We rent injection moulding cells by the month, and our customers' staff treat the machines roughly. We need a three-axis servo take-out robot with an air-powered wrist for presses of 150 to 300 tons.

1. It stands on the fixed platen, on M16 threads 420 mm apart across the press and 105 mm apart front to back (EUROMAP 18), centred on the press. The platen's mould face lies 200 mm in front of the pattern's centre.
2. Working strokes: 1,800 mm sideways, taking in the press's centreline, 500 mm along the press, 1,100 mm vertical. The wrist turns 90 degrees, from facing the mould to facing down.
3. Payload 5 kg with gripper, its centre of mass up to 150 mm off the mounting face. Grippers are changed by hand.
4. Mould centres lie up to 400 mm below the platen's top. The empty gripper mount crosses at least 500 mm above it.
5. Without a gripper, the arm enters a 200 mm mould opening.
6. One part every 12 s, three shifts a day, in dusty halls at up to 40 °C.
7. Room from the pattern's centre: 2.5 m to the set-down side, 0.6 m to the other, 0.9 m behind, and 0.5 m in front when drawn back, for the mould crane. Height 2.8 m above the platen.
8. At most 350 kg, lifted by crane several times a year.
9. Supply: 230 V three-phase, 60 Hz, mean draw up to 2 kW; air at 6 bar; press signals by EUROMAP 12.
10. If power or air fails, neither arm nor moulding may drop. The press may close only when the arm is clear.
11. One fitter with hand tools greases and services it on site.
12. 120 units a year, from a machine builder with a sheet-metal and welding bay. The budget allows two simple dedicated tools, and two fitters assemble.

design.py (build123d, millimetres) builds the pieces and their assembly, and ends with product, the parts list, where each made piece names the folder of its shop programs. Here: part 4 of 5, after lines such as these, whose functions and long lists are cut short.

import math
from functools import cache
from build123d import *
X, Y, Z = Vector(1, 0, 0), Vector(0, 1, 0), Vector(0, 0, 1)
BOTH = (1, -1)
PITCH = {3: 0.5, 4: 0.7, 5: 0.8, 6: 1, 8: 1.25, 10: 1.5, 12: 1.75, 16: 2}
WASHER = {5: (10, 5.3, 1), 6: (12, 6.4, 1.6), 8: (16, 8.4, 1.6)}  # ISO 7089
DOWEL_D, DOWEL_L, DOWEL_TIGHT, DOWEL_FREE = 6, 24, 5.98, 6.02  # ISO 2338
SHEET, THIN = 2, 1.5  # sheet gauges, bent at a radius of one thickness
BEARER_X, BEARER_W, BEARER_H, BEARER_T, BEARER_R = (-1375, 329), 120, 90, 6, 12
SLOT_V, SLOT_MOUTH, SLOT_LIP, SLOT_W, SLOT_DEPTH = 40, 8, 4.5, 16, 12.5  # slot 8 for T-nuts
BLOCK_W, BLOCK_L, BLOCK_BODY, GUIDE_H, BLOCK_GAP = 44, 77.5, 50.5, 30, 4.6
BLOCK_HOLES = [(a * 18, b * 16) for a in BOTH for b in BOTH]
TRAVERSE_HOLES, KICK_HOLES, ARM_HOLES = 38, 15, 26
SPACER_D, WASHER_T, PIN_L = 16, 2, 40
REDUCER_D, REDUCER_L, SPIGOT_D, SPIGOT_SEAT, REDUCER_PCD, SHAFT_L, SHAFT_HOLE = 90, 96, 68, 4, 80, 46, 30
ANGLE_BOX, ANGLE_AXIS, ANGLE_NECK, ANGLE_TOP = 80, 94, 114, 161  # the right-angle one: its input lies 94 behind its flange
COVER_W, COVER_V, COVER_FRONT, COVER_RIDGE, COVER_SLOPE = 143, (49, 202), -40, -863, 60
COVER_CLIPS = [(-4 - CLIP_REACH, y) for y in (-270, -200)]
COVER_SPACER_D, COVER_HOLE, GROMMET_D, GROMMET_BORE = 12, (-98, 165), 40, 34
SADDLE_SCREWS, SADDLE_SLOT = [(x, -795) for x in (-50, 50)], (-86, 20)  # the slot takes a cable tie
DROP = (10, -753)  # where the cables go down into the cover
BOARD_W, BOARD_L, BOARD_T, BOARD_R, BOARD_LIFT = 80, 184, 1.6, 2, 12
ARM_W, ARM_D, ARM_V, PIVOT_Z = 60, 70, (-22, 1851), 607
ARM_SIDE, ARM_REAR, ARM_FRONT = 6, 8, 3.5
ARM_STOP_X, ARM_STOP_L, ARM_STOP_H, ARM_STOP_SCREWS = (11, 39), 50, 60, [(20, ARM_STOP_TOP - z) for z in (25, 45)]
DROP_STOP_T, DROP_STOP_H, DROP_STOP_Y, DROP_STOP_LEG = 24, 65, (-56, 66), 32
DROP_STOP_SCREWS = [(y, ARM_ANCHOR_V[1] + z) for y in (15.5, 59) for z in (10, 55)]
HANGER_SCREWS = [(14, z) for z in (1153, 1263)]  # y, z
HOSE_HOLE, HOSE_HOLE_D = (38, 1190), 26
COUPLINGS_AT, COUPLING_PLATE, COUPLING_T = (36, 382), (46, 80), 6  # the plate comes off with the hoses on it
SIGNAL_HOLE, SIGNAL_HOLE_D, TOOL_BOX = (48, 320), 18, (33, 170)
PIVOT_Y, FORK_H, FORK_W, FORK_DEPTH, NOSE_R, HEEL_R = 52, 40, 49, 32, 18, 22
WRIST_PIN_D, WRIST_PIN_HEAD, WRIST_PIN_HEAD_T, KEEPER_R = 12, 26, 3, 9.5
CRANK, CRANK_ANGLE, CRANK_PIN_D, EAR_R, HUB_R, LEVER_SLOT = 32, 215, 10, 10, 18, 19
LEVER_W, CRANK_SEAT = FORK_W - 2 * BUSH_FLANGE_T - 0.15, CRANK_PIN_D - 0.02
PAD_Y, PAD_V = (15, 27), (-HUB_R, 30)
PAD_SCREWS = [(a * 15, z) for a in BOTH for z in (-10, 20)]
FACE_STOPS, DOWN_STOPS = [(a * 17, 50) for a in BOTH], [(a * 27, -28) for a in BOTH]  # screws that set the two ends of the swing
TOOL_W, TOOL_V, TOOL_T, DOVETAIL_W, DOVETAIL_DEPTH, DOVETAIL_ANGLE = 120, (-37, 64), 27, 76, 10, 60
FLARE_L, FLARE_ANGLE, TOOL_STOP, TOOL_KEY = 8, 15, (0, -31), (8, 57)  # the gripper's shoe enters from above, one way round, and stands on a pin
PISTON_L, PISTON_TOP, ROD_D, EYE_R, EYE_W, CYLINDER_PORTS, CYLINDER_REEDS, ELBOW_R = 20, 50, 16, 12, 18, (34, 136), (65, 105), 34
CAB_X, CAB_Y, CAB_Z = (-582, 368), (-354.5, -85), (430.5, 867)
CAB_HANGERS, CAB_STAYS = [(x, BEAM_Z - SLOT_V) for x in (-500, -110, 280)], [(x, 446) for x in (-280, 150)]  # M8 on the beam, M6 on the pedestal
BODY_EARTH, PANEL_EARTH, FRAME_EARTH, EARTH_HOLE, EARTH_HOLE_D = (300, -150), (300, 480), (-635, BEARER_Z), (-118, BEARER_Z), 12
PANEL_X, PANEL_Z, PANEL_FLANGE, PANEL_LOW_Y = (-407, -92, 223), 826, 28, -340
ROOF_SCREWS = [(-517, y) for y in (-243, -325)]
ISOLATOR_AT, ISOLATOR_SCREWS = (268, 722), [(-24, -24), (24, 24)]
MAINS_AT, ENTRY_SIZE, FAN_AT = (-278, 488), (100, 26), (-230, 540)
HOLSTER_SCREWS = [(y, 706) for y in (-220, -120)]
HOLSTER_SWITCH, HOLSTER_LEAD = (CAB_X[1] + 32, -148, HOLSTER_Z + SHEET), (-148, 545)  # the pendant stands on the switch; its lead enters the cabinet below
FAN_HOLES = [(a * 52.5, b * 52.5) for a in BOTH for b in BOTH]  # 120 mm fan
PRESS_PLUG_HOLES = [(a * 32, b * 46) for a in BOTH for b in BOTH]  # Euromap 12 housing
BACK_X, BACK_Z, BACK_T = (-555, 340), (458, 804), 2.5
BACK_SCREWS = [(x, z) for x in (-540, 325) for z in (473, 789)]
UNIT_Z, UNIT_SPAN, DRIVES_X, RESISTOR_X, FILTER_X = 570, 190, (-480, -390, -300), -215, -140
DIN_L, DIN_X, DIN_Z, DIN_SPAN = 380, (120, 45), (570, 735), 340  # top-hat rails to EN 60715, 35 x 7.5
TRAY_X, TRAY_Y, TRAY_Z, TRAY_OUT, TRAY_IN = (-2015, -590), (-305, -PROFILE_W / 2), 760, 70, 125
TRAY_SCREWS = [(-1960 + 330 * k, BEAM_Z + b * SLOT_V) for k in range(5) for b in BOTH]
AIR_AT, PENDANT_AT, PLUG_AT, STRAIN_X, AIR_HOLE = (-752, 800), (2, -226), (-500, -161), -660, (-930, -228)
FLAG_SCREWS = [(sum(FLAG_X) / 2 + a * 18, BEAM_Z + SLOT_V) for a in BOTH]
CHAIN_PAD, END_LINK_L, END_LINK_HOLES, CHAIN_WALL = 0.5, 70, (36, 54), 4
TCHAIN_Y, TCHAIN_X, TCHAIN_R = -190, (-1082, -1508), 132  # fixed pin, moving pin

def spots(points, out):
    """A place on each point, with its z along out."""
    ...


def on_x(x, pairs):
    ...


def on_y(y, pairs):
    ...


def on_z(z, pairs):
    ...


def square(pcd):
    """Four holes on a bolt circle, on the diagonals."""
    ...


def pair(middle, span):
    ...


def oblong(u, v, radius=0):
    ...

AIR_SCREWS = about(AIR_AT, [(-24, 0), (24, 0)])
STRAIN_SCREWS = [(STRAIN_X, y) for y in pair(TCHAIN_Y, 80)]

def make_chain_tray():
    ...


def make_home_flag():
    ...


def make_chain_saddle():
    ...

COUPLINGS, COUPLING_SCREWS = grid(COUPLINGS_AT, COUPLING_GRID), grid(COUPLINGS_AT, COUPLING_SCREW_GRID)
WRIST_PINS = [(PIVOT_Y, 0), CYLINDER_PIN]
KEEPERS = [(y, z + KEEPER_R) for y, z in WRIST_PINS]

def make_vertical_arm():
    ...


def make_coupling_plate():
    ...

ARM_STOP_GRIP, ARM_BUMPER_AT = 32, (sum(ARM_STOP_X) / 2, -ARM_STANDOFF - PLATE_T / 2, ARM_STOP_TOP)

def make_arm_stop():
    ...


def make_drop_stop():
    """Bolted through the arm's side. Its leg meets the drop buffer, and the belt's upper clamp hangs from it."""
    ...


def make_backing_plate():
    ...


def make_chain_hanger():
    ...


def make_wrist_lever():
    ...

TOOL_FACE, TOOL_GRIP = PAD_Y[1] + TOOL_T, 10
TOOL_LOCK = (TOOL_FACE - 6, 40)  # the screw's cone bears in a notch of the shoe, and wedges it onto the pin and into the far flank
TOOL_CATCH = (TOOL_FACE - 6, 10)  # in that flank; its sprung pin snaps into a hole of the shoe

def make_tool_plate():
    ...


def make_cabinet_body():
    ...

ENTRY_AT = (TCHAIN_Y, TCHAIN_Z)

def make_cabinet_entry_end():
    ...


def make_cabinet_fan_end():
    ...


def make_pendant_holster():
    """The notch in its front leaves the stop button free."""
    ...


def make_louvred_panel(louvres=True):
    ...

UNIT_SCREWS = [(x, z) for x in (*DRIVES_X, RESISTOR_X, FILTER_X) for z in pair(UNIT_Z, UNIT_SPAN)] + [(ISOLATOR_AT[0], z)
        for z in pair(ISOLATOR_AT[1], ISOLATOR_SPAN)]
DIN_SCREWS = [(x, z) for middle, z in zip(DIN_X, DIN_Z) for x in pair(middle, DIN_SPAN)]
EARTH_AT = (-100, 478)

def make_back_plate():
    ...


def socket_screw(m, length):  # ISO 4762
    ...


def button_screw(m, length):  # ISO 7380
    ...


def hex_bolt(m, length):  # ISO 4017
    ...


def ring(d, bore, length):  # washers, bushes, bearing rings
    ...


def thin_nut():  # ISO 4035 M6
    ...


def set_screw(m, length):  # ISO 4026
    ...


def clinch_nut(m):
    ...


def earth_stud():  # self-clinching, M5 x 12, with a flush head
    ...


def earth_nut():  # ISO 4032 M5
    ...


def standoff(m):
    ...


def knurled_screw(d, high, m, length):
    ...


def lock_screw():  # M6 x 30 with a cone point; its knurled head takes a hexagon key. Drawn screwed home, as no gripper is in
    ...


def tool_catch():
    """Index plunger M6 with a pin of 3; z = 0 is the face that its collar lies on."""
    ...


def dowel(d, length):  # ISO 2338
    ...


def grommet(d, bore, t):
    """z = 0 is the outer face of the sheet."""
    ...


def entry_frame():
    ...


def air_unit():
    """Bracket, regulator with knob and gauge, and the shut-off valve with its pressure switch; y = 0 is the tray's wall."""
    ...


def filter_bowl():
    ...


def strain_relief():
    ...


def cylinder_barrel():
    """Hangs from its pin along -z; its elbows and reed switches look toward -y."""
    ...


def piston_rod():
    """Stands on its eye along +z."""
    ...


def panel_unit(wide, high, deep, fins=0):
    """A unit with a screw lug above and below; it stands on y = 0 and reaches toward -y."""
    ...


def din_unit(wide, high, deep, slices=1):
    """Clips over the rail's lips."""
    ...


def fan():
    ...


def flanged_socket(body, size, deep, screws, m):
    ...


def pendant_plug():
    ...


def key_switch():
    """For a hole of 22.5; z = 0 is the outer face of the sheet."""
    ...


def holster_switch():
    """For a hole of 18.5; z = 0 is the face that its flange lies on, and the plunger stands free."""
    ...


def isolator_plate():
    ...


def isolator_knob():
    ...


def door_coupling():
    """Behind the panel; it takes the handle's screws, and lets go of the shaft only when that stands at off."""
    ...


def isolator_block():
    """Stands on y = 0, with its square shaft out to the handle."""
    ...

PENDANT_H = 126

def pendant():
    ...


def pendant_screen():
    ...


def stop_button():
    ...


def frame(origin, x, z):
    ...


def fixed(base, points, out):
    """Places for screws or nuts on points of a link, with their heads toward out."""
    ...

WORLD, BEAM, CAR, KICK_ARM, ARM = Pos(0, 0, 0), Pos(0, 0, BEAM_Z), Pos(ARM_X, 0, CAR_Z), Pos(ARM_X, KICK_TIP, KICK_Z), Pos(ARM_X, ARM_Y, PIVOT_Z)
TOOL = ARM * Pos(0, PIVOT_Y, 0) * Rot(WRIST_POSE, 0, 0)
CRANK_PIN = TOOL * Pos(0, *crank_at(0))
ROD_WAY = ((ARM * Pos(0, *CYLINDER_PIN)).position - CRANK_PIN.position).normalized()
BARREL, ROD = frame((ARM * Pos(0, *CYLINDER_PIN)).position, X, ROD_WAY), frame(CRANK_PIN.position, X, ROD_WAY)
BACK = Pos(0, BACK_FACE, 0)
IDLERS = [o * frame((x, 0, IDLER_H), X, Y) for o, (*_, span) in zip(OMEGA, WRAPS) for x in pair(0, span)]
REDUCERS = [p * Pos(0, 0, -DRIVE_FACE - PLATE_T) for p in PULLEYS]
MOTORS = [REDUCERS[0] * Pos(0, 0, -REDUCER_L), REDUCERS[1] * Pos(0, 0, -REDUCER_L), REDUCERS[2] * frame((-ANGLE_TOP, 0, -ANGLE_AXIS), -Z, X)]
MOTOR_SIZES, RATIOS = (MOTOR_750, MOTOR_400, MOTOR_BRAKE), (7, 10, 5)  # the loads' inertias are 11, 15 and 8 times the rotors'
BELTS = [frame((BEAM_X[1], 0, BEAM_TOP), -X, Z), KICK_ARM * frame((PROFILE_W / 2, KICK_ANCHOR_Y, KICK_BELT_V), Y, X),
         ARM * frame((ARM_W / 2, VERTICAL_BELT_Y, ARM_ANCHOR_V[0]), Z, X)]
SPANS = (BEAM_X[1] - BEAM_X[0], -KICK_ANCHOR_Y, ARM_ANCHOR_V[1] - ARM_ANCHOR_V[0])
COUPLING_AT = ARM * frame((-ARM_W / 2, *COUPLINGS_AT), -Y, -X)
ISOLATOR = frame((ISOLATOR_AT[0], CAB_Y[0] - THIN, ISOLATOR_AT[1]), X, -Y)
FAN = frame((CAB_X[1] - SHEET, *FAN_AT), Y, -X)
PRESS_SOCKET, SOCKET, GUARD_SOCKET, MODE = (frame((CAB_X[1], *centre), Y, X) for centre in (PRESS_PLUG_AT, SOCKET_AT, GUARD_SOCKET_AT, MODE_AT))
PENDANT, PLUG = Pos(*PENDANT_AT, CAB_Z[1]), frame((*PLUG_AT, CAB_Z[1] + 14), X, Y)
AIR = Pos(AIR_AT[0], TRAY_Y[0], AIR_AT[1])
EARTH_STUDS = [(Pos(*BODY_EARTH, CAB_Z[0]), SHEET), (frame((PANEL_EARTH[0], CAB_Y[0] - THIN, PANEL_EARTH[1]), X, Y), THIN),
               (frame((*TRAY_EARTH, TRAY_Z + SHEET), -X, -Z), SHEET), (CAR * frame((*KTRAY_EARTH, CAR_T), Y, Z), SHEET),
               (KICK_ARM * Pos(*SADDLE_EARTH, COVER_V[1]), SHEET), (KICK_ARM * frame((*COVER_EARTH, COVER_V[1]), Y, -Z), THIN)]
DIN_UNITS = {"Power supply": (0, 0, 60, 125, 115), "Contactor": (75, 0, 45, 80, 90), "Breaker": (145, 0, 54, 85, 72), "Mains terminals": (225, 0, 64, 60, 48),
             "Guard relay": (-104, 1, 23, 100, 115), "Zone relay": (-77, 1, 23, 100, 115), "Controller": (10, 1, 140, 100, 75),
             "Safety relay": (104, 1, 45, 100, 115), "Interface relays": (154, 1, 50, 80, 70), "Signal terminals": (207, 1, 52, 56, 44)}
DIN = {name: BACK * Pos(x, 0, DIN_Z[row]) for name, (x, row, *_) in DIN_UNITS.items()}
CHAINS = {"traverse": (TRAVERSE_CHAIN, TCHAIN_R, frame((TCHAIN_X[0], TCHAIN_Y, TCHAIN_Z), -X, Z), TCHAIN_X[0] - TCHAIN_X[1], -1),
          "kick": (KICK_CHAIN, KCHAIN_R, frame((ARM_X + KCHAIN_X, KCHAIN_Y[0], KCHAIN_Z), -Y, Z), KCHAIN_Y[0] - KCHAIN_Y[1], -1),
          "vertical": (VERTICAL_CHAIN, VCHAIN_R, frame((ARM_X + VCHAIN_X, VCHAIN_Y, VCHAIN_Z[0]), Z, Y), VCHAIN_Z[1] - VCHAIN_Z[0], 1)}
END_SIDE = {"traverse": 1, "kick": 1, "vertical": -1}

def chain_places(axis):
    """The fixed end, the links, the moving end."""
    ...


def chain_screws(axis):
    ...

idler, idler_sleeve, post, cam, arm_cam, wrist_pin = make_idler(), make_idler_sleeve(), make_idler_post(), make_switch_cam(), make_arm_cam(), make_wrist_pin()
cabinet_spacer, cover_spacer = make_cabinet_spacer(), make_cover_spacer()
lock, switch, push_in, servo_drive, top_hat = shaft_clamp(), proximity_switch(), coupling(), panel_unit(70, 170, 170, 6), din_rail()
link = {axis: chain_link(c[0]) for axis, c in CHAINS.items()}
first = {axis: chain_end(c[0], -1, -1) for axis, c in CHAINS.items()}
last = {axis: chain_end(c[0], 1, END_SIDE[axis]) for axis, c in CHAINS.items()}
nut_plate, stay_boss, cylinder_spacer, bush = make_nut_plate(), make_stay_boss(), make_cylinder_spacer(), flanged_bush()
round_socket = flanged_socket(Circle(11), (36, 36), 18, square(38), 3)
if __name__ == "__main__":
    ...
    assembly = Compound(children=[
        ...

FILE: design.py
        *[KICK_ARM * p * grommet(GROMMET_D, GROMMET_BORE, THIN) for p in (frame((-COVER_W / 2, *COVER_HOLE), Y, -X), Pos(*DROP, COVER_V[1]))],  # Grommet
        *[p * clinch_nut(5) for p in fixed(KICK_ARM, on_z(COVER_V[1] - THIN, SADDLE_SCREWS), -Z)],  # Clinch nut
        *[p * clinch_nut(5) for p in fixed(KICK_ARM, on_z(COVER_V[1] - THIN, COVER_CLIPS), -Z)],  # Clip nut
        KICK_ARM * Pos(0, 0, COVER_V[1]) * make_chain_saddle(),  # Chain saddle-1
        *[KICK_ARM * Pos(p) * button_screw(5, 8) for p in on_z(COVER_V[1] + SHEET, SADDLE_SCREWS)],  # Saddle screw, thread lock
        # vertical arm and wrist
        ARM * make_vertical_arm(),  # Vertical arm-1
        ARM * make_arm_stop(),  # Arm stop-1
        *[p * socket_screw(6, 40) for p in fixed(ARM, on_y(-ARM_STOP_GRIP, ARM_STOP_SCREWS), -Y)],  # Arm stop screw
        ARM * make_drop_stop(),  # Drop stop-1
        *[p * socket_screw(8, 40) for p in fixed(ARM, on_x(ARM_W / 2 + DROP_STOP_T, DROP_STOP_SCREWS), X)],  # Drop stop screw
        ARM * Pos(ARM_W / 2 - ARM_SIDE, 0, 0) * make_backing_plate(),  # Backing plate-1
        ARM * make_chain_hanger(),  # Chain hanger-1
        *[p * button_screw(5, 8) for p in fixed(ARM, on_x(-ARM_W / 2 - SHEET, HANGER_SCREWS), -X)],  # Hanger screw, thread lock
        ARM * frame((-ARM_W / 2 - SHEET, *HOSE_HOLE), Y, -X) * grommet(HOSE_HOLE_D, HOSE_HOLE_D - 4, ARM_SIDE + SHEET),  # Hose grommet-1
        ARM * frame((-ARM_W / 2, *SIGNAL_HOLE), Y, -X) * grommet(SIGNAL_HOLE_D, SIGNAL_HOLE_D - 4, ARM_SIDE),  # Signal grommet-1
        COUPLING_AT * make_coupling_plate(),  # Coupling plate-1
        *[p * button_screw(4, 12) for p in fixed(ARM, on_x(-ARM_W / 2 - COUPLING_T, COUPLING_SCREWS), -X)],  # Coupling plate screw
        *[p * push_in for p in fixed(ARM, on_x(-ARM_W / 2 - COUPLING_T, COUPLINGS), -X)],  # Air coupling
        BARREL * cylinder_barrel(),  # Wrist cylinder-1
        *[p * cylinder_spacer for a in BOTH for p in fixed(BARREL, [(a * (EYE_W / 2 + 0.05), 0, 0)], X * a)],  # Cylinder spacer
        ROD * piston_rod(),  # Piston rod-1
        TOOL * make_wrist_lever(),  # Wrist lever-1
        *[TOOL * frame((a * LEVER_W / 2, 0, 0), Y, X * -a) * bush for a in BOTH],  # Wrist bush
        CRANK_PIN * frame((-22.5, 0, 0), Y, X) * dowel(CRANK_PIN_D, 45),  # Crank pin-1
        *[ARM * frame((-ARM_W / 2, y, z), Z, X) * wrist_pin for y, z in WRIST_PINS],  # Wrist pin
        *[p * button_screw(4, 8) for p in fixed(ARM, on_x(-ARM_W / 2 - WRIST_PIN_HEAD_T, KEEPERS), -X)],  # Keeper screw, thread lock
        *[ARM * frame((x, PIVOT_Y + PAD_Y[1] - 4, z), Z, Y) * hex_bolt(6, 16) for x, z in FACE_STOPS],  # Face stop screw
        *[ARM * frame((x, y, z), Z, Y) * thin_nut() for y in (ARM_D - ARM_FRONT - 3, ARM_D) for x, z in FACE_STOPS],  # Stop nut
        *[p * set_screw(6, 16) for p in fixed(TOOL, on_y(16 - ARM_V[0], DOWN_STOPS), Y)],  # Down stop screw
        *[TOOL * frame((x, PAD_Y[1], z), X, -Y) * thin_nut() for x, z in DOWN_STOPS],  # Stop nut
        TOOL * make_tool_plate(),  # Tool plate-1
        *[p * socket_screw(6, 20) for p in fixed(TOOL, on_y(PAD_Y[1] + TOOL_GRIP, PAD_SCREWS), Y)],  # Tool plate screw
        TOOL * frame((TOOL_STOP[0], PAD_Y[1] + 1, TOOL_STOP[1]), X, Y) * dowel(DOWEL_D, DOWEL_L),  # Tool stop pin-1
        TOOL * frame((TOOL_KEY[0], PAD_Y[1] + 1, TOOL_KEY[1]), X, Y) * dowel(DOWEL_D, 20),  # Tool key pin-1
        TOOL * frame((TOOL_W / 2, *TOOL_LOCK), Y, X) * lock_screw(),  # Tool lock screw-1
        TOOL * frame((-TOOL_W / 2, *TOOL_CATCH), Y, -X) * tool_catch(),  # Tool catch-1
        # tray, air unit and chains
        Pos(0, 0, TRAY_Z) * make_chain_tray(),  # Chain tray-1
        *[p * button_screw(5, 12) for p in spots(on_y(TRAY_Y[1] - SHEET, TRAY_SCREWS), -Y)],  # Tray screw
        WORLD * make_home_flag(),  # Home flag-1
        *[p * button_screw(5, 12) for p in spots(on_y(TRAY_Y[1] - SHEET, FLAG_SCREWS), -Y)],  # Flag screw
        Pos(STRAIN_X, TCHAIN_Y, TRAY_Z + SHEET) * strain_relief(),  # Strain relief-1
        *[p * button_screw(5, 12) for p in spots(on_z(TRAY_Z, STRAIN_SCREWS), -Z)],  # Strain relief screw
        AIR * air_unit(),  # Filter regulator-1
        AIR * Pos(0, -30, -92) * filter_bowl(),  # Filter bowl-1
        *[p * button_screw(5, 8) for p in spots(on_y(TRAY_Y[0] - 3, AIR_SCREWS), -Y)],  # Air unit screw
        *[p * clinch_nut(5) for p in spots(on_y(TRAY_Y[0] + SHEET, AIR_SCREWS), Y)],  # Air unit nut
        chain_places("traverse")[0] * first["traverse"],  # Traverse chain fixed end-1
        *[p * link["traverse"] for p in chain_places("traverse")[1:-1]],  # Traverse chain link
        chain_places("traverse")[-1] * last["traverse"],  # Traverse chain moving end-1
        chain_places("kick")[0] * first["kick"],  # Kick chain fixed end-1
        *[p * link["kick"] for p in chain_places("kick")[1:-1]],  # Kick chain link
        chain_places("kick")[-1] * last["kick"],  # Kick chain moving end-1
        chain_places("vertical")[0] * first["vertical"],  # Vertical chain fixed end-1
        *[p * link["vertical"] for p in chain_places("vertical")[1:-1]],  # Vertical chain link
        chain_places("vertical")[-1] * last["vertical"],  # Vertical chain moving end-1
        *[p * button_screw(5, 8) for axis in CHAINS for p in chain_screws(axis)],  # Chain screw, thread lock
        # cabinet
        WORLD * make_cabinet_body(),  # Cabinet body-1
        Pos(CAB_X[0], 0, 0) * make_cabinet_entry_end(),  # Cabinet entry end-1
        Pos(CAB_X[1] - SHEET, 0, 0) * make_cabinet_fan_end(),  # Cabinet fan end-1

        *[p * clinch_nut(5) for p in spots([(x, CAB_Y[0] + SHEET, PANEL_Z) for x in PANEL_X], Y) + spots([(x, PANEL_LOW_Y, CAB_Z[0] + SHEET) for x in PANEL_X], Z)],  # Clinch nut
        *[p * clinch_nut(5) for p in spots(on_z(CAB_Z[1] - SHEET, ROOF_SCREWS), -Z)],  # Roof nut
        *[p * button_screw(5, 8) for p in spots(on_z(CAB_Z[1], ROOF_SCREWS), Z)],  # Roof screw
        *[p * standoff(6) for p in spots(on_y(CAB_Y[1], BACK_SCREWS), -Y)],  # Standoff
        *[p * cabinet_spacer for p in spots(on_y(CAB_Y[1], CAB_HANGERS), Y)],  # Cabinet spacer
        *[p * ring(*WASHER[8]) for p in spots(on_y(CAB_Y[1] - SHEET, CAB_HANGERS), -Y)],  # Cabinet washer
        *[p * socket_screw(8, 40) for p in spots(on_y(CAB_Y[1] - SHEET - WASHER[8][2], CAB_HANGERS), -Y)],  # Cabinet screw
        *[p * ring(*WASHER[6]) for p in spots(on_y(CAB_Y[1] - SHEET, CAB_STAYS) + on_y(-BEARER_W / 2, [FRAME_EARTH]), -Y)],  # Washer
        *[p * socket_screw(6, 20) for p in spots(on_y(CAB_Y[1] - SHEET - WASHER[6][2], CAB_STAYS), -Y)],  # Stay screw
        *[p * socket_screw(6, 12) for p in spots(on_y(-BEARER_W / 2 - WASHER[6][2], [FRAME_EARTH]), -Y)],  # Earth screw
        *[p * earth_stud() for p, _ in EARTH_STUDS],  # Earth stud
        *[p * Pos(0, 0, t) * ring(*WASHER[5]) for p, t in EARTH_STUDS],  # Earth washer
        *[p * Pos(0, 0, t + WASHER[5][2]) * earth_nut() for p, t in EARTH_STUDS],  # Earth nut
        frame((CAB_X[0], *EARTH_HOLE), Y, -X) * grommet(EARTH_HOLE_D, 5, SHEET),  # Earth grommet-1
        Pos(CAB_X[0], *ENTRY_AT) * entry_frame(),  # Cable entry-1
        *[p * grommet(GROMMET_D, 14, SHEET) for p in (frame((CAB_X[0], *MAINS_AT), Y, -X), frame((*AIR_HOLE, TRAY_Z), X, -Z))],  # Cable grommet
        FAN * fan(),  # Fan-1
        *[p * button_screw(4, 10) for p in fixed(FAN, on_z(-SHEET, FAN_HOLES), -Z)],  # Fan screw
        PRESS_SOCKET * flanged_socket(oblong(pair(0, 76), pair(0, 80), 4), (82, 102), 30, PRESS_PLUG_HOLES, 4),  # Press socket-1
        *[PRESS_SOCKET * Pos(p) * socket_screw(4, 8) for p in on_z(4, PRESS_PLUG_HOLES)],  # Press socket screw
        *[p * clinch_nut(4) for p in fixed(PRESS_SOCKET, on_z(-SHEET, PRESS_PLUG_HOLES), -Z)],  # Press socket nut
        SOCKET * round_socket,  # Pendant socket-1
        *[SOCKET * Pos(p) * socket_screw(3, 8) for p in on_z(4, square(38))],  # Pendant socket screw
        *[p * clinch_nut(3) for p in fixed(SOCKET, on_z(-SHEET, square(38)), -Z)],  # Pendant socket nut
        GUARD_SOCKET * round_socket,  # Guard socket-1
        *[GUARD_SOCKET * Pos(p) * socket_screw(3, 8) for p in on_z(4, square(38))],  # Guard socket screw
        *[p * clinch_nut(3) for p in fixed(GUARD_SOCKET, on_z(-SHEET, square(38)), -Z)],  # Guard socket nut
        MODE * key_switch(),  # Mode switch-1
        MODE * Pos(0, 0, -SHEET - 8) * ring(28, 22, 8),  # Mode switch nut-1
        WORLD * make_pendant_holster(),  # Pendant holster-1
        *[p * button_screw(5, 8) for p in spots(on_x(CAB_X[1] + SHEET, HOLSTER_SCREWS), X)],  # Holster screw
        *[p * clinch_nut(5) for p in spots(on_x(CAB_X[1] - SHEET, HOLSTER_SCREWS), -X)],  # Holster nut
        Pos(HOLSTER_SWITCH) * holster_switch(),  # Holster switch-1
        Pos(HOLSTER_SWITCH) * Pos(0, 0, -SHEET - 5) * ring(24, 18, 5),  # Holster switch nut-1
        frame((CAB_X[1], *HOLSTER_LEAD), Y, X) * grommet(EARTH_HOLE_D, 5, SHEET),  # Switch grommet-1
        PLUG * pendant_plug(),  # Pendant plug-1
        BACK * Pos(0, BACK_T, 0) * make_back_plate(),  # Back plate-1
        *[p * socket_screw(6, 12) for p in fixed(BACK, on_y(0, BACK_SCREWS), -Y)],  # Back plate screw
        *[BACK * Pos(x, 0, UNIT_Z) * servo_drive for x in DRIVES_X],  # Servo drive
        BACK * Pos(RESISTOR_X, 0, UNIT_Z) * panel_unit(40, 165, 24),  # Braking resistor-1
        BACK * Pos(FILTER_X, 0, UNIT_Z) * panel_unit(50, 160, 85),  # Line filter-1
        *[p * socket_screw(5, 8) for p in fixed(BACK, on_y(-3, UNIT_SCREWS) + on_y(-1, DIN_SCREWS) + on_y(0, [EARTH_AT]), -Y)],  # Unit screw
        *[p * clinch_nut(5) for p in fixed(BACK, on_y(BACK_T, UNIT_SCREWS + DIN_SCREWS + [EARTH_AT]), Y)],  # Unit nut
        *[BACK * Pos(x, 0, z) * top_hat for x, z in zip(DIN_X, DIN_Z)],  # Mounting rail
        DIN["Power supply"] * din_unit(*DIN_UNITS["Power supply"][2:]),  # Power supply-1
        DIN["Contactor"] * din_unit(*DIN_UNITS["Contactor"][2:], 3),  # Contactor-1
        DIN["Breaker"] * din_unit(*DIN_UNITS["Breaker"][2:], 3),  # Breaker-1
        DIN["Mains terminals"] * din_unit(*DIN_UNITS["Mains terminals"][2:], 8),  # Mains terminals-1
        DIN["Controller"] * din_unit(*DIN_UNITS["Controller"][2:], 4),  # Controller-1
        DIN["Safety relay"] * din_unit(*DIN_UNITS["Safety relay"][2:], 2),  # Safety relay-1
        DIN["Guard relay"] * din_unit(*DIN_UNITS["Guard relay"][2:]),  # Guard relay-1
        DIN["Zone relay"] * din_unit(*DIN_UNITS["Zone relay"][2:]),  # Zone relay-1
        DIN["Interface relays"] * din_unit(*DIN_UNITS["Interface relays"][2:], 8),  # Interface relays-1
        DIN["Signal terminals"] * din_unit(*DIN_UNITS["Signal terminals"][2:], 10),  # Signal terminals-1
        WORLD * make_louvred_panel(),  # Louvred panel-1
        *[p * knurled_screw(22, 14, 5, 10) for p in spots([(x, CAB_Y[0] - THIN, PANEL_Z) for x in PANEL_X], -Y)],  # Panel knob
        *[p * button_screw(5, 8) for p in spots([(x, PANEL_LOW_Y, CAB_Z[0] - THIN) for x in PANEL_X], -Z)],  # Panel screw
        ISOLATOR * isolator_plate(),  # Isolator plate-1
        ISOLATOR * isolator_knob(),  # Isolator knob-1
        ISOLATOR * Pos(0, 0, -THIN) * door_coupling(),  # Door coupling-1
        BACK * Pos(ISOLATOR_AT[0], 0, ISOLATOR_AT[1]) * isolator_block(),  # Isolator switch-1
        *[ISOLATOR * Pos(p) * socket_screw(4, 20) for p in on_z(8, ISOLATOR_SCREWS)],  # Isolator screw
        PENDANT * pendant(),  # Pendant-1
        PENDANT * pendant_screen(),  # Pendant screen-1
        PENDANT * Pos(80, -42, PENDANT_H) * stop_button(),  # Stop button-1
    ])

    # ======== The product ========
    GREY, DARK, BLACK, RED = "#c6c9c2 paint", "#26282b paint", "#1d1e21 plastic", "#b3202a plastic"
    STEEL, SHEET_STEEL, ALU, PROFILE, TURNING = "mild steel S235", "steel DC01", "aluminium 6061-T6", "aluminium 6063-T6", "free-cutting steel 11SMnPb30"
    AXES = ("traverse", "kick", "vertical")
    GUIDE = "ball profile rail guide size 20 (HGR20 rail, HGH20CA block)"

    def made(material, finish, *names):
        return {n: {"folder": n.lower().replace(" ", "_"), "material": material, "finish": finish} for n in names}

    def standard(size, *names, finish="blackened steel"):
        return {n: {"bought": size, "finish": finish} for n in names}

    def unit(name, finish, material, grams, *threads):
        return {"bought": name, "finish": finish, "material": material, "grams": grams,
                **({"threads": [t for group in threads for t in group]} if threads else {})}

    def thread(m, points, way, length, male=False):
        return [{"male": male, "d": m, "pitch": PITCH.get(m, 1), "from": list(p), "to": list(Vector(p) + way * length)} for p in points]

    def stud(m, length, start=0):
        return thread(m, [(0, 0, start)], -Z, length, male=True)

    pieces = {
        **made(STEEL, GREY, "Foot plate", "Pedestal side", "Pedestal back", "Pedestal front", "Top plate", "Bearer", "Nut plate", "End cap", "Nose cap",
               "Stay boss", "End plate", "Rear plate"),
        **made(SHEET_STEEL, GREY, "Chain tray", "Kick tray", "Kick tray wall", "Cover", "Hatch", "Chain saddle", "Chain guide", "Chain hanger", "Cabinet body",
               "Cabinet entry end", "Cabinet fan end", "Louvred panel", "Pendant holster"),
        **made(SHEET_STEEL, DARK, "Chain riser"), **made(SHEET_STEEL, "zinc steel", "Switch bracket", "Home flag"),
        **made("galvanised steel DX51D", "zinc steel", "Back plate"),
        **made(PROFILE, GREY, "Beam", "Kick arm"), **made(PROFILE, "aluminium", "Vertical arm"),
        **made(ALU, GREY, "Carriage plate", "Drive wall", "Drive post", "Drive deck", "Head plate"),
        **made(ALU, "aluminium", "Stop bar", "Kick stop", "Arm stop", "Wrist lever", "Tool plate", "Coupling plate", "Cover spacer", "Cabinet spacer",
               "Cylinder spacer"),
        **made(ALU, "black anodised aluminium", "Belt clamp", "Clamp cap", "Drop stop", "Reducer sleeve"),
        **made(STEEL, "blackened steel", "Belt anchor", "Backing plate", "Switch cam", "Arm cam"), **made(TURNING, "blackened steel", "Idler", "Idler sleeve", "Idler post"),
        **made("steel C45", "blackened steel", "Wrist pin"),
        **made("FR4", "green", "Valve and sensor board"),
        **standard("ISO4017 M10x35", "End plate bolt", finish="zinc steel"),
        **standard("ISO4017 M6x45", "Tension screw"), **standard("ISO4017 M6x90", "Long tension screw"),  # threaded up to the head, for their lock nuts
        **standard("ISO4017 M6x16", "Face stop screw"), **standard("ISO4026 M6x16", "Down stop screw"), **standard("ISO4762 M12x35", "Post screw, thread lock"),
        **standard("ISO4762 M12x40", "Pedestal screw"), **standard("ISO4762 M10x30", "Rear plate screw", "Head screw"),
        **standard("ISO4762 M8x20", "Bearer screw"), **standard("ISO4762 M8x30", "Wall screw", "Stop bar screw"), **standard("ISO4762 M8x35", "Deck screw"),
        **standard("ISO4762 M8x40", "Cabinet screw", "Drop stop screw"),
        **standard("ISO4762 M6x12", "Guide screw, thread lock", "Back plate screw", "Earth screw"), **standard("ISO4762 M6x20", "Tool plate screw", "Stay screw"),
        **standard("ISO4762 M6x25", "Reducer screw", "Kick stop screw", "Anchor screw"),
        **standard("ISO4762 M6x35", "Belt screw"), **standard("ISO4762 M6x40", "Arm stop screw"),
        **standard("ISO4762 M5x8", "Unit screw"), **standard("ISO4762 M5x16", "Rail screw", "Block screw", "Motor screw", "Valve screw", "Arm cam screw"),
        **standard("ISO4762 M5x20", "Cover screw"), **standard("ISO4762 M5x25", "Cam screw"), **standard("ISO4762 M5x30", "Sleeve screw"),
        **standard("ISO4762 M4x8", "Press socket screw"), **standard("ISO4762 M4x12", "Box screw"), **standard("ISO4762 M4x20", "Isolator screw"),
        **standard("ISO4762 M3x6", "Board screw"), **standard("ISO4762 M3x8", "Pendant socket screw", "Guard socket screw"), **standard("ISO4762 M3x20", "Switch screw"),
        **standard("ISO7380 M5x8", "Riser screw, thread lock", "Saddle screw, thread lock", "Hanger screw, thread lock", "Air unit screw",
                   "Chain screw, thread lock", "Panel screw", "Roof screw", "Holster screw"),
        **standard("ISO7380 M5x10", "Kick tray screw, thread lock", "Bracket screw, thread lock"),
        **standard("ISO7380 M5x12", "Tray screw", "Strain relief screw", finish="zinc steel"), **standard("ISO7380 M5x12", "Flag screw", "Clip screw, thread lock"),
        **standard("ISO7380 M4x8", "Keeper screw, thread lock"), **standard("ISO7380 M4x12", "Coupling plate screw"),
        **standard("ISO7380 M4x6", "Hatch screw, thread lock"), **standard("ISO7380 M4x10", "Fan screw"), **standard("ISO7380 M4x16", "Clamp screw"),
        **standard("ISO7089 M8", "Cabinet washer", finish="zinc steel"), **standard("ISO7089 M6", "Washer", finish="zinc steel"),
        **standard("ISO7089 M5", "Earth washer", finish="zinc steel"),
        **standard("STUD M5x12", "Earth stud", finish=GREY), **standard("ISO4032 M5", "Earth nut", finish="zinc steel"),
        **standard("CLINCH M3", "Switch nut", "Pendant socket nut", "Guard socket nut", finish="zinc steel"),
        **standard("ISO4035 M6", "Lock nut", "Stop nut"),
        **standard("CLINCH M5", "Clinch nut", "Riser nut", "Air unit nut", "Unit nut", "Clip nut", "Roof nut", "Holster nut", finish="zinc steel"),
        **standard("CLINCH M4", "Press socket nut", "Hatch nut", finish="zinc steel"),
        **standard("STANDOFF M6x20", "Standoff", finish="zinc steel"), **standard("STANDOFF M4x8", "Box standoff", finish="zinc steel"),
        **standard("ISO2338 10x45", "Crank pin", finish="steel"), **standard("ISO2338 6x24", "Head dowel", "Tool stop pin", finish="steel"),
        **standard("ISO2338 6x20", "Tool key pin", finish="steel"),
        **standard("BEARING 6001", "Bearing outer ring", "Bearing inner ring", finish="steel"),
        "Slot nut": unit("T-slot nut M5, slot 8", "zinc steel", "steel", 18, thread(5, [(0, 0, -1)], -Z, 11)),
        "Cabinet slot nut": unit("T-slot nut M8, slot 8", "zinc steel", "steel", 15, thread(8, [(0, 0, -SLOT_LIP)], -Z, 7.5)),
        "Idler pin": unit("shoulder screw ISO 7379 12 x 40, M10", "blackened steel", "steel", 60, stud(10, 16, -PIN_L)),
        "Support washer": unit("support washer DIN 988 12 x 18 x 2", "steel", "steel", 2),
        "Traverse buffer": unit("cellular polyurethane buffer 40 x 50 with stud M8", "black rubber", "rubber", 70, stud(8, 16)),
        "Buffer": unit("cellular polyurethane buffer 25 x 45 with stud M6", "black rubber", "rubber", 24, stud(6, 12)),
        "Drop buffer": unit("cellular polyurethane buffer 50 x 75 on a steel plate with stud M10", "black rubber", "rubber", 160, stud(10, 20)),
        "Panel knob": unit("knurled thumb screw M5 x 10", BLACK, "PA6", 8, stud(5, 10)),
        "Tool lock screw": unit("knurled screw M6 x 30 with cone point and hexagon socket", "blackened steel", "steel", 30, stud(6, 27.5)),
        "Tool catch": unit("index plunger M6 with sprung pin of 3 and pull knob, without rest position", "blackened steel", "steel", 18, stud(6, 16)),
        "Pillar": unit("hexagon spacer M3 x 12, male and female", "brass", "brass", 2, stud(3, 6), thread(3, [(0, 0, BOARD_LIFT)], -Z, 7)),
        "Wrist bush": unit("flanged plain bush 12 x 14 x 12, PTFE lined", "bronze", "phosphor bronze", 5),
        "Cable clip": unit("rubber-lined cable clip DIN 3016, 24 x 15", "black rubber", "steel", 16),
        "Cover clip": unit("rubber-lined cable clip DIN 3016, 18 x 15", "black rubber", "steel", 13),
        "Grommet": unit("open grommet for a hole of 40", "black rubber", "rubber", 6),
        "Hose grommet": unit("open grommet for a hole of 26", "black rubber", "rubber", 4),
        "Signal grommet": unit("open grommet for a hole of 18", "black rubber", "rubber", 2),
        "Earth grommet": unit("cable grommet for a hole of 12", "black rubber", "rubber", 1),
        **{f"{name} trim": unit("edge protector strip for sheet of 2, cut to length", "black rubber", "rubber", 5) for name in ("Wall", "Floor", "Guide")},
        "Strain relief": unit("strain relief clamp for fifteen cables", BLACK, "PA6", 110, thread(5, [(0, y - TCHAIN_Y, 0) for _, y in STRAIN_SCREWS], Z, 12)),
        "Cable grommet": unit("cable grommet with strain relief for a hole of 40", "black rubber", "rubber", 10),
        "Cable entry": unit("oval cable entry grommet 100 x 26", "black rubber", "rubber", 15),
        "Traverse rail": unit(GUIDE, "steel", "steel", 4990), "Kick rail": unit(GUIDE, "steel", "steel", 1940),
        "Vertical rail": unit(GUIDE, "steel", "steel", 3270),
        "Guide block": unit(GUIDE, "steel", "steel", 300, thread(5, on_z(GUIDE_H, BLOCK_HOLES), -Z, 6.5)),
        "Pulley": unit("timing pulley 32 T10, 25 teeth, with flanges, bored for its locking set", "aluminium", "aluminium", 310),
        "Shaft clamp": unit("keyless shaft clamp 22 x 47, 290 N m", "blackened steel", "steel", 220),
        "Proximity switch": unit("inductive proximity switch 18 x 18 x 36, front sensing to 5 mm, PNP, 24 V 10 mA, with lead", "#c8962a plastic", "PBT", 30),
        "Junction box": unit("sensor junction box 110 x 58 x 32", "#3a3c3e plastic", "PC", 120),
        "Tool box": unit("gripper signal box 124 x 54 x 36, 6 inputs", BLACK, "PC", 150),
        "Air coupling": unit("bulkhead push-in coupling for tube of 6, M10", "#a8483c plastic", "brass", 14, stud(10, COUPLING_T + 2)),
        "Valve block": unit("manifold with a 5/3 solenoid valve and three 5/2 double-solenoid valves, the first and the last two on two pilot checks each, 24 V 1 W a coil, 8 bar, "
                            "and exhaust throttles", "aluminium", "aluminium", 960),
        "Vacuum ejector": unit("vacuum ejector with silencer, check valve, air-piloted release valve and vacuum switch, 24 V", DARK, "aluminium", 240),
        "Filter regulator": unit("filter regulator G1/4 with gauge, shut-off valve and pressure switch, 10 bar", "#2b2c2e plastic", "aluminium", 620,
                                 thread(36, [(0, -30, -92)], Z, 10)),
        "Filter bowl": unit("filter regulator G1/4 with gauge, shut-off valve and pressure switch, 10 bar", "#9fa39e plastic", "PC", 60, stud(36, 8, 8)),
        **{name: unit("double-acting cushioned air cylinder, bore 40, stroke 50, 6 bar, with bushed eyes, elbows and two reed switches as position sensor",
                      material, material, grams) for name, material, grams in (("Wrist cylinder", "aluminium", 460), ("Piston rod", "steel", 300))},
        "Servo drive": unit("servo drive 230 V three-phase, 750 W, 5 A rated, 15 A peak, with safe torque off, dynamic brake, brake output and DC link terminals",
                            "#34373b plastic", "aluminium", 1500),
        "Braking resistor": unit("braking resistor 50 ohm 200 W with thermal cut-out", "aluminium", "aluminium", 400),
        "Line filter": unit("line filter, three-phase, 230 V 16 A", "zinc steel", "steel", 900),
        "Mounting rail": unit("top-hat rail EN 60715 35 x 7.5", "zinc steel", "steel", 120),
        "Power supply": unit("power supply 230 V to 24 V 5 A, for the top-hat rail", "aluminium", "aluminium", 650),
        "Contactor": unit("contactor, three poles, 18 A, coil 24 V, for the top-hat rail", "#55595e plastic", "PA6", 380),
        "Breaker": unit("circuit breaker, three poles, C16, for the top-hat rail", "#e4e4de plastic", "PA6", 340),
        "Mains terminals": unit("terminal blocks 6 mm2, L1 L2 L3 and six earth, for the top-hat rail", "#8a8d90 plastic", "PA6", 90),
        "Controller": unit("motion controller 24 V 15 W with 32 inputs and 32 outputs, for the top-hat rail", "#2f5d8a plastic", "PC", 600),
        "Safety relay": unit("two-channel safety relay 24 V with instant contacts and contacts delayed 0.5 s, for the top-hat rail", "#e0b81e plastic", "PA6", 330),
        "Guard relay": unit("two-channel safety relay 24 V for guard gate and enabling switch, for the top-hat rail", "#e0b81e plastic", "PA6", 200),
        "Zone relay": unit("safety relay 24 V for two pairs of PNP switches, either pair closing it, for the top-hat rail", "#e0b81e plastic", "PA6", 200),
        "Mode switch": unit("key switch 22 mm, two positions, two poles, 24 V", BLACK, "PA6", 60, stud(22, 14)),
        "Mode switch nut": unit("ring nut M22 x 1 for the key switch", BLACK, "PA6", 3, thread(22, [(0, 0, 0)], Z, 8)),
        "Holster switch": unit("plunger switch 24 V with threaded barrel M18 x 1, stroke 9, 5 N", BLACK, "PA6", 35, stud(18, 20)),
        "Holster switch nut": unit("ring nut M18 x 1 for the plunger switch", BLACK, "PA6", 2, thread(18, [(0, 0, 0)], Z, 5)),
        "Switch grommet": unit("cable grommet for a hole of 12", "black rubber", "rubber", 1),
        "Guard socket": unit("round flange socket, 8 poles", "#3a3c3e paint", "zinc", 50),
        "Interface relays": unit("eight interface relays 24 V for the press, for the top-hat rail", "#3f7d52 plastic", "PA6", 260),
        "Signal terminals": unit("terminal blocks 2.5 mm2, for the top-hat rail", "#8a8d90 plastic", "PA6", 80),
        "Fan": unit("fan 120 x 120 x 38, 24 V 5 W, with filter mat", BLACK, "PBT", 300, thread(4, on_z(0, FAN_HOLES), Z, 10)),
        "Press socket": unit("press socket to Euromap 12, 32 poles, with bulkhead housing", "#8a8d90 paint", "aluminium", 320),
        "Pendant socket": unit("round flange socket, 17 poles", "#3a3c3e paint", "zinc", 50),
        "Pendant plug": unit("round angled plug with coupling nut, 17 poles", DARK, "zinc", 90),
        "Isolator switch": unit("rotary isolator switch, three poles, 230 V 32 A, base mounted, with extension shaft", "#55595e plastic", "PA6", 270),
        "Door coupling": unit("door coupling for the isolator's handle", "#55595e plastic", "PA6", 40, thread(4, on_z(0, ISOLATOR_SCREWS), -Z, 12)),
        "Isolator plate": unit("padlockable isolator handle, red on yellow", "#d9b93c plastic", "PA6", 70),
        "Isolator knob": unit("padlockable isolator handle, red on yellow", RED, "PA6", 40),
        **{name: unit("teach pendant 24 V 8 W with 5.7 inch touch screen, enabling switch and emergency stop, in its holder", finish, "ABS", grams)
           for name, finish, grams in (("Pendant", "#303236 plastic", 1700), ("Pendant screen", "#a9adb8 plastic", 60), ("Stop button", RED, 25))},
    }
    motor_names = ("brushless high-inertia servo motor 230 V 750 W, 2.4 N m, 7.2 N m peak, 3000 rpm, 5000 at most, 17-bit absolute encoder",
                   "brushless high-inertia servo motor 230 V 400 W, 1.3 N m, 3.9 N m peak, 3000 rpm, 5000 at most, 17-bit absolute encoder",
                   "brushless servo motor 230 V 750 W, 2.4 N m, 7.2 N m peak, 3000 rpm, 17-bit absolute encoder, 24 V holding brake 5 N m")
    reducer_names = [f"{kind}planetary reducer {ratio}:1, size 90, with keyless shaft clamp for the motor" for kind, ratio in zip(("", "", "right-angle "), RATIOS)]
    for k, axis in enumerate(a.capitalize() for a in AXES):
        size = CHAINS[AXES[k]][0]
        seat = Plane((-ANGLE_TOP, 0, -ANGLE_AXIS), z_dir=-X) if k == 2 else Plane((0, 0, -REDUCER_L), z_dir=-Z)
        chain = f"polyamide cable chain {size[2]} x {size[1]}, pitch {size[0]}, its ends with brass inserts and tie combs"
        band = f"polyurethane toothed belt 32 T10 with steel cords, open length for the {AXES[k]} axis"
        pieces |= {
            f"{axis} motor": unit(motor_names[k], DARK, "aluminium", (2000, 1050, 2700)[k]),
            f"{axis} motor shaft": unit(motor_names[k], "steel", "steel", (1050, 480, 1000)[k]),
            f"{axis} reducer": unit(reducer_names[k], DARK, "steel", (2400, 2400, 3800)[k],
                                    thread(6, on_z(0, square(REDUCER_PCD)), -Z, 14),
                                    thread(5, [seat.from_local_coords(p) for p in square(MOTOR_SIZES[k][2])], -seat.z_dir, 12)),
            f"{axis} reducer input": unit(reducer_names[k], "steel", "steel", (150, 150, 400)[k]),
            f"{axis} reducer output": unit(reducer_names[k], "steel", "steel", (300, 300, 500)[k]),
            f"{axis} belt": unit(band, "#2c2d30 plastic", "TPU", round(0.15 * SPANS[k])), f"{axis} belt loop": unit(band, "#2c2d30 plastic", "TPU", 45),
            f"{axis} chain link": unit(chain, BLACK, "PA6-GF30", (125, 75, 36)[k]),
            **{f"{axis} chain {end} end": unit(chain, BLACK, "PA6-GF30", (130, 80, 45)[k],
                    thread(5, [(way * s, 0, at * (size[1] / 2 + CHAIN_PAD)) for s in END_LINK_HOLES], Z * -at, 6))
               for end, way, at in (("fixed", -1, -1), ("moving", 1, END_SIDE[AXES[k]]))}}

    # ---- Order of assembly; each step also says which body its copies belong to
    bodies, joins = {"frame": [], "carriage": [], "kick arm": [], "vertical arm": []}, []

    def copies(name, start=1, end=None):
        return [f"{name}-{k}" for k in range(start, (end or start) + 1)]

    def put(body, names, way=None, travel=0, **more):
        bodies.setdefault(body, []).extend(n for n in names if n[0] != "@")
        return {"put": names, **({"from": list(way), "travel": travel} if way else {}), **more}

    def together(way, travel, *parts):
        """The fixed and the moving parts of one bought unit, as (body, copy)."""
        for body, name in parts:
            put(body, [name])
        return {"put": [name for _, name in parts], "from": list(way), "travel": travel}

    def group(name, steps, way=None, travel=0, **more):
        return [{"group": name, "steps": steps}, put("frame", ["@" + name], way, travel, **more)]

    def axis_of(place, way=Z):
        return (place * Pos(way)).position - place.position

    def idler_steps(k, host, way, travel):
        """Presses the bearings into idler k, and pins it to its plate."""
        name, out, spin = f"Idler-{k}", axis_of(IDLERS[k - 1]), f"idler {k}"
        joins.extend([name, outer, "press"] for outer in copies("Bearing outer ring", 2 * k - 1, 2 * k))
        rings = [together(out * b, 30, (spin, f"Bearing outer ring-{n}"), (host, f"Bearing inner ring-{n}")) for n, b in ((2 * k - 1, -1), (2 * k, 1))]
        return [put(host, copies("Support washer", k), way, travel),
                *group(spin, [put(spin, [name]), rings[0], put(host, copies("Idler sleeve", k), out, 40), rings[1]], way, travel),
                put(host, copies("Idler pin", k), out, 170 if k < 3 else 70)]

    def reducer_steps(k, host, screws):
        axis, out = AXES[k].capitalize(), axis_of(REDUCERS[k])
        joins.extend([[f"Shaft clamp-{k + 1}", b, "clamp"]
                      for b in (f"Pulley-{k + 1}", f"{axis} reducer output-1")] + [[f"{axis} reducer input-1", f"{axis} motor shaft-1", "clamp"]])
        return [together(-out, 130, (host, f"{axis} reducer-1"), (f"{AXES[k]} rotor", f"{axis} reducer input-1"),
                         (f"{AXES[k]} pulley", f"{axis} reducer output-1")), put(host, screws, out, 40),
                put(f"{AXES[k]} pulley", copies("Pulley", k + 1), out, 50), put(f"{AXES[k]} pulley", copies("Shaft clamp", k + 1), out, 50),
                together(-axis_of(MOTORS[k]), 50, (host, f"{axis} motor-1"), (f"{AXES[k]} rotor", f"{axis} motor shaft-1")),
                put(host, copies("Motor screw", 4 * k + 1, 4 * k + 4), -axis_of(MOTORS[k]), 240)]

    def belt_steps(k, host, rider):
        axis, up, along = AXES[k].capitalize(), axis_of(BELTS[k]), axis_of(BELTS[k], X)
        return [put(host, copies("Belt clamp", 2 * k + 1), up, 30), put(host, copies("Belt screw", 2 * k + 1, 2 * k + 2), -along, 40),
                put(host, copies("Lock nut", 2 * k + 1, 2 * k + 2), up, 30), put(host, copies("Belt clamp", 2 * k + 2), up, 30),
                put(host, copies("Tension screw", 2 * k + 1, 2 * k + 2) if k < 2 else copies("Long tension screw", 1, 2), along, 50 if k < 2 else 95),
                put(host, [f"{axis} belt-1"], in_place="threaded"), put(rider, [f"{axis} belt loop-1"], in_place="threaded"),
                put(host, copies("Clamp cap", 2 * k + 1, 2 * k + 2), up, 20), put(host, copies("Clamp screw", 8 * k + 1, 8 * k + 8), up, 20)]

    def chain_steps(k, host, rider, ways):
        axis, count = AXES[k].capitalize(), CHAINS[AXES[k]][0][3]
        return [put(host, [f"{axis} chain fixed end-1"], ways[0], 60), put(host, copies("Chain screw, thread lock", 4 * k + 1, 4 * k + 2), -ways[0], 15),
                put(rider, [f"{axis} chain moving end-1"], ways[1], 30), put(rider, copies("Chain screw, thread lock", 4 * k + 3, 4 * k + 4), -ways[1], 15),
                *(put(f"{AXES[k]} chain {n}", copies(f"{axis} chain link", n), in_place="opened")
                  for n in range(1, count + 1))]  # the links snap together

    def earth_steps(k, host):
        out = axis_of(EARTH_STUDS[k - 1][0])
        return [put(host, [f"Earth stud-{k}"], -out, 15), put(host, [f"Earth washer-{k}"], out, 15), put(host, [f"Earth nut-{k}"], out, 15)]

    F, C, K, V = "frame", "carriage", "kick arm", "vertical arm"
    tool_y = axis_of(TOOL, Y)
    rail_screws = (2 * TRAVERSE_HOLES, 2 * TRAVERSE_HOLES + 2 * KICK_HOLES, 2 * TRAVERSE_HOLES + 2 * KICK_HOLES + ARM_HOLES)
    order = [
        put(F, ["Foot plate-1"]), put(F, ["Pedestal back-1"], Z, 30), put(F, ["Pedestal front-1"], Z, 30), put(F, ["Pedestal side-1"], Y, 40),
        put(F, ["Pedestal side-2"], -Y, 40), put(F, ["Top plate-1"], Z, 40), put(F, copies("Stay boss", 1, 2), -Y, 30),
        *group("beam", [put(F, ["Bearer-1"]), put(F, ["Nut plate-1"], X, 860), put(F, ["Nut plate-2"], X, 110), put(F, ["End cap-1"], X, 30),
                        put(F, ["Nose cap-1"], (-X - Z).normalized(), 30), put(F, ["Beam-1"], Z, 60), put(F, copies("Bearer screw", 1, 12), -Z, 110)], Z, 100),
        put(F, copies("Pedestal screw", 1, 4), -Z, 50),
        put(F, copies("Cabinet slot nut", 1, 3), X, 870), put(F, copies("Slot nut", 1, 10), -X, 1400), put(F, copies("Slot nut", 11, 12), X, 110),
        put(F, copies("Traverse rail", 1, 2), Z, 40), put(F, copies("Rail screw", 1, rail_screws[0]), Z, 30),
        *group("carriage", [
            put(C, ["Carriage plate-1"]), put(C, copies("Guide block", 5, 8), Z, 40), put(C, copies("Block screw", 17, 32), -Z, 35),
            put(C, copies("Guide block", 1, 4), -Z, 40), put(C, copies("Block screw", 1, 16), Z, 35), *idler_steps(1, C, Z, 80), *idler_steps(2, C, Z, 80),
            *group("traverse drive", [put(C, ["Drive wall-1"]), *reducer_steps(0, C, copies("Reducer screw", 1, 4))], Z, 150), put(C, ["Drive post-1"], Z, 40),
            put(C, copies("Wall screw", 1, 4), -Z, 45),
            put(C, ["Stop bar-1"], Z, 40), put(C, copies("Stop bar screw", 1, 2), Z, 45), put(C, ["Buffer-1"], -Y, 20), put(C, ["Buffer-2"], Y, 20),
            put(C, ["Traverse buffer-1"], -X, 25), put(C, ["Traverse buffer-2"], X, 25)], -X, 1050),
        put(F, ["End plate-1"], X, 40), put(F, copies("End plate bolt", 1, 4), X, 45), put(F, ["End plate-2"], -X, 40),
        put(F, copies("End plate bolt", 5, 8), -X, 45), *belt_steps(0, F, C),
        *group("kick drive", [put(C, ["Drive deck-1"]), *reducer_steps(1, C, copies("Reducer screw", 5, 8)), *idler_steps(3, C, -Z, 50),
                              *idler_steps(4, C, -Z, 50)], Z, 100), put(C, copies("Deck screw", 1, 4), Z, 45),
        *group("kick arm", [
            put(K, ["Kick arm-1"]), put(K, copies("Kick rail", 1, 2), -Z, 40), put(K, copies("Rail screw", rail_screws[0] + 1, rail_screws[1]), -Z, 30),
            put(K, copies("Slot nut", 13, 14), -Y, 210), put(K, copies("Slot nut", 15, 16), Y, 210), put(K, copies("Head dowel", 1, 2), Y, 20),
            put(K, ["Kick stop-1"], -Z, 30), put(K, copies("Kick stop screw", 1, 2), -Z, 35)], Y, 900),
        put(K, ["Belt anchor-1"], X, 30), put(K, copies("Anchor screw", 1, 2), X, 40),
        *group("head", [
            put(K, ["Head plate-1"]), put(K, copies("Guide block", 9, 10), Y, 40), put(K, copies("Block screw", 33, 40), -Y, 35),
            put(K, ["Reducer sleeve-1"], Y, 20), put(K, copies("Sleeve screw", 1, 6), -Y, 35),
            *reducer_steps(2, K, copies("Reducer screw", 9, 12))], Y, 200), put(K, copies("Head screw", 1, 4), Y, 50), *belt_steps(1, K, C),
        put(K, copies("Idler post", 1, 2), Y, 25), put(K, copies("Post screw, thread lock", 1, 2), -Y, 40), *idler_steps(5, K, Y, 50), *idler_steps(6, K, Y, 50),
        put(K, ["Drop buffer-1"], Z, 25),
        put(K, ["Rear plate-1"], -Y, 30), put(K, copies("Rear plate screw", 1, 4), -Y, 40), put(K, copies("Switch cam", 1, 2), -X, 30),
        put(K, copies("Cam screw", 1, 4), -X, 35),
        put(K, ["Valve block-1", "Vacuum ejector-1"], Z, 40), put(K, copies("Valve screw", 1, 4), Z, 25),
        put(K, copies("Pillar", 1, 4), Z, 15), put(K, ["Valve and sensor board-1"], Z, 30), put(K, copies("Board screw", 1, 4), Z, 15),
        *group("vertical arm", [
            put(V, ["Vertical arm-1"]), put(V, ["Vertical rail-1"], -Y, 40), put(V, copies("Rail screw", rail_screws[1] + 1, rail_screws[2]), -Y, 30),
            *group("wrist", [put("tool", ["Wrist lever-1"]), put("tool", ["Wrist bush-1"], X, 25), put("tool", ["Wrist bush-2"], -X, 25),
                             together(ROD_WAY, 60, ("barrel", "Wrist cylinder-1"), ("rod", "Piston rod-1")), put("tool", ["Crank pin-1"], X, 55),
                             put(V, ["Cylinder spacer-1"], X, 20), put(V, ["Cylinder spacer-2"], -X, 20)], -Z, 300),
            put(V, copies("Wrist pin", 1, 2), -X, 75), put(V, copies("Keeper screw, thread lock", 1, 2), -X, 15),
            put(V, copies("Stop nut", 1, 2), path=[[0, -1, 0], [0, 0, -19], [0, 40, 0]]), put(V, copies("Stop nut", 3, 4), Y, 15),
            put(V, copies("Face stop screw", 1, 2), Y, 20),
            put(V, ["Arm stop-1"], -Y, 30), put(V, copies("Arm stop screw", 1, 2), -Y, 60), put(V, ["Buffer-3"], Z, 20)], -Z, 1500),
        put(V, ["Drop stop-1"], X, 30), put(V, ["Backing plate-1"], Z, 80), put(V, copies("Drop stop screw", 1, 4), X, 45),
        put(V, ["Belt anchor-2"], X, 30), put(V, copies("Anchor screw", 3, 4), X, 40), *belt_steps(2, V, K),
        *group("tool plate", [put("tool", ["Tool plate-1"]), put("tool", ["Tool stop pin-1", "Tool key pin-1"], tool_y, 30),
                              put("tool", copies("Down stop screw", 1, 2), tool_y, 30), put("tool", copies("Stop nut", 5, 6), -tool_y, 10),
                              put("tool", ["Tool lock screw-1"], X, 35), put("tool", ["Tool catch-1"], -X, 30)], tool_y, 40),
        put("tool", copies("Tool plate screw", 1, 4), tool_y, 35),
        put(V, copies("Arm cam", 1, 2), -X, 30), put(V, copies("Arm cam screw", 1, 4), -X, 22),
        *group("couplings", [put(V, ["Coupling plate-1"]), put(V, copies("Air coupling", 1, 4), -X, 15)], -X, 30),
        put(V, copies("Coupling plate screw", 1, 4), -X, 20), put(V, ["Tool box-1"], -X, 30), put(V, copies("Box screw", 3, 4), -X, 45),
        put(K, copies("Pillar", 5, 8), Y, 15), put(K, copies("Proximity switch", 5, 6), -X, 40), put(K, copies("Switch screw", 9, 12), Y, 25),
        put(V, ["Chain hanger-1"], -X, 40), put(V, copies("Hanger screw, thread lock", 1, 2), -X, 15), put(V, ["Hose grommet-1", "Signal grommet-1"], -X, 15),
        put(K, copies("Cover spacer", 1, 3), X, 15), put(K, copies("Cover spacer", 4, 6), -X, 15),
        *group("cover", [put(K, ["Cover-1"]), put(K, copies("Clinch nut", 1, 2), -Z, 15), put(K, copies("Hatch nut", 1, 6), -X, 15),
                         put(K, copies("Clip nut", 1, 2), -Z, 15), *earth_steps(6, K), put(K, ["Grommet-1"], -X, 15), put(K, ["Grommet-2"], Z, 15)], Z, 180),
        put(K, copies("Cover screw", 1, 3), X, 25), put(K, copies("Cover screw", 4, 6), -X, 25),
        *group("saddle", [put(K, ["Chain saddle-1"]), *earth_steps(5, K)], Z, 30),
        put(K, copies("Saddle screw, thread lock", 1, 2), Z, 15), put(K, copies("Cover clip", 1, 2), Z, 15), put(K, copies("Clip screw, thread lock", 3, 4), Z, 20),
        *group("chain guide", [put(K, ["Chain guide-1"]), put(K, copies("Box standoff", 1, 2), Y, 15), put(K, ["Guide trim-1"], -Y, 15)], -X, 30),
        put(K, copies("Guide screw, thread lock", 1, 2), -X, 20), put(K, ["Junction box-1"], -Y, 30), put(K, copies("Box screw", 1, 2), -Y, 40),
        *group("chain tray", [put(F, ["Chain tray-1"]), put(F, copies("Air unit nut", 1, 2), Y, 15), *earth_steps(3, F)], -Y, 60),
        put(F, copies("Tray screw", 1, 10), -Y, 20),
        put(F, ["Home flag-1"], -Y, 30), put(F, copies("Flag screw", 1, 2), -Y, 20),
        *group("switch bracket", [put(C, ["Switch bracket-1"]), put(C, copies("Switch nut", 1, 4), Z, 10), put(C, copies("Proximity switch", 1, 2), -Z, 30),
                                  put(C, copies("Switch screw", 1, 4), -Z, 25)], -Y, 50),
        put(C, copies("Bracket screw, thread lock", 1, 3), -Y, 20), put(C, copies("Cable clip", 1, 2), -Y, 15), put(C, copies("Clip screw, thread lock", 1, 2), -Y, 20),
        put(F, ["Strain relief-1"], Z, 30), put(F, copies("Strain relief screw", 1, 2), -Z, 15), put(F, ["Cable grommet-2"], -Z, 15),
        *group("kick tray", [put(C, ["Kick tray-1"]), put(C, copies("Riser nut", 1, 3), X, 15), put(C, ["Kick tray wall-1"], X, 30),
                             put(C, copies("Switch nut", 5, 8), -Z, 15), *earth_steps(4, C),
                             put(C, ["Wall trim-1"], -X, 15), put(C, ["Floor trim-1"], -Z, 15)], -X, 90),
        put(C, copies("Kick tray screw, thread lock", 1, 4), Z, 15), put(C, ["Chain riser-1"], -X, 30), put(C, copies("Riser screw, thread lock", 1, 3), -X, 15),
        put(C, copies("Proximity switch", 3, 4), Z, 30), put(C, copies("Switch screw", 5, 8), Z, 25),
        *chain_steps(0, F, C, (Z, Z)), *chain_steps(1, C, K, (Z, Z)), *chain_steps(2, K, V, (Y, -Y)),
        put(K, ["Hatch-1"], X, 6), put(K, copies("Hatch screw, thread lock", 1, 6), X, 10),
        together(-Y, 40, (F, "Filter regulator-1"), (F, "Filter bowl-1")), put(F, copies("Air unit screw", 1, 2), -Y, 15),
        put(F, ["Washer-3"], -Y, 15), put(F, ["Earth screw-1"], -Y, 20), put(F, copies("Cabinet spacer", 1, 3), -Y, 30),
        *group("cabinet", [
            put(F, ["Cabinet body-1"]), put(F, ["Cabinet entry end-1"], -X, 20), put(F, ["Cabinet fan end-1"], X, 20),
            put(F, copies("Clinch nut", 3, 5), path=[[0, 15, 0], [0, 0, -120], [0, -60, 0]]), put(F, copies("Clinch nut", 6, 8), Z, 15),
            put(F, copies("Standoff", 1, 4), Y, 25), put(F, ["Cable entry-1", "Cable grommet-1", "Earth grommet-1"], -X, 15),
            *earth_steps(1, F), put(F, copies("Roof nut", 1, 2), -Z, 15), put(F, copies("Roof screw", 1, 2), Z, 15),
            put(F, copies("Pendant socket nut", 1, 4) + copies("Guard socket nut", 1, 4) + copies("Press socket nut", 1, 4) + copies("Holster nut", 1, 2), -X, 15),
            put(F, ["Press socket-1", "Pendant socket-1", "Guard socket-1"], X, 20),
            put(F, copies("Press socket screw", 1, 4) + copies("Pendant socket screw", 1, 4) + copies("Guard socket screw", 1, 4), X, 25),
            put(F, ["Pendant holster-1"], X, 20), put(F, copies("Holster screw", 1, 2), X, 15),
            put(F, ["Holster switch-1"], Z, 50), put(F, ["Holster switch nut-1"], -Z, 45), put(F, ["Switch grommet-1"], X, 15)], -Y, 300),
        put(F, copies("Cabinet washer", 1, 3), -Y, 300), put(F, copies("Cabinet screw", 1, 3), -Y, 330),
        *(put(F, copies(name, 1, 2), path=[[0, -40, 0], [0, 0, 60], [0, -280, 0]]) for name in ("Washer", "Stay screw")),
        *group("back plate", [
            put(F, ["Back plate-1"]), put(F, copies("Unit nut", 1, 17), Y, 15),
            put(F, copies("Servo drive", 1, 3) + ["Braking resistor-1", "Line filter-1", "Isolator switch-1"] + copies("Mounting rail", 1, 2), -Y, 30),
            put(F, copies("Unit screw", 1, 17), -Y, 15),
            put(F, [f"{name}-1" for name in DIN_UNITS], -Y, 30)], -Y, 280),
        put(F, copies("Back plate screw", 1, 4), -Y, 20), put(F, ["Fan-1"], -X, 15), put(F, copies("Fan screw", 1, 4), X, 15),
        put(F, ["Mode switch-1"], X, 50), put(F, ["Mode switch nut-1"], -X, 50),
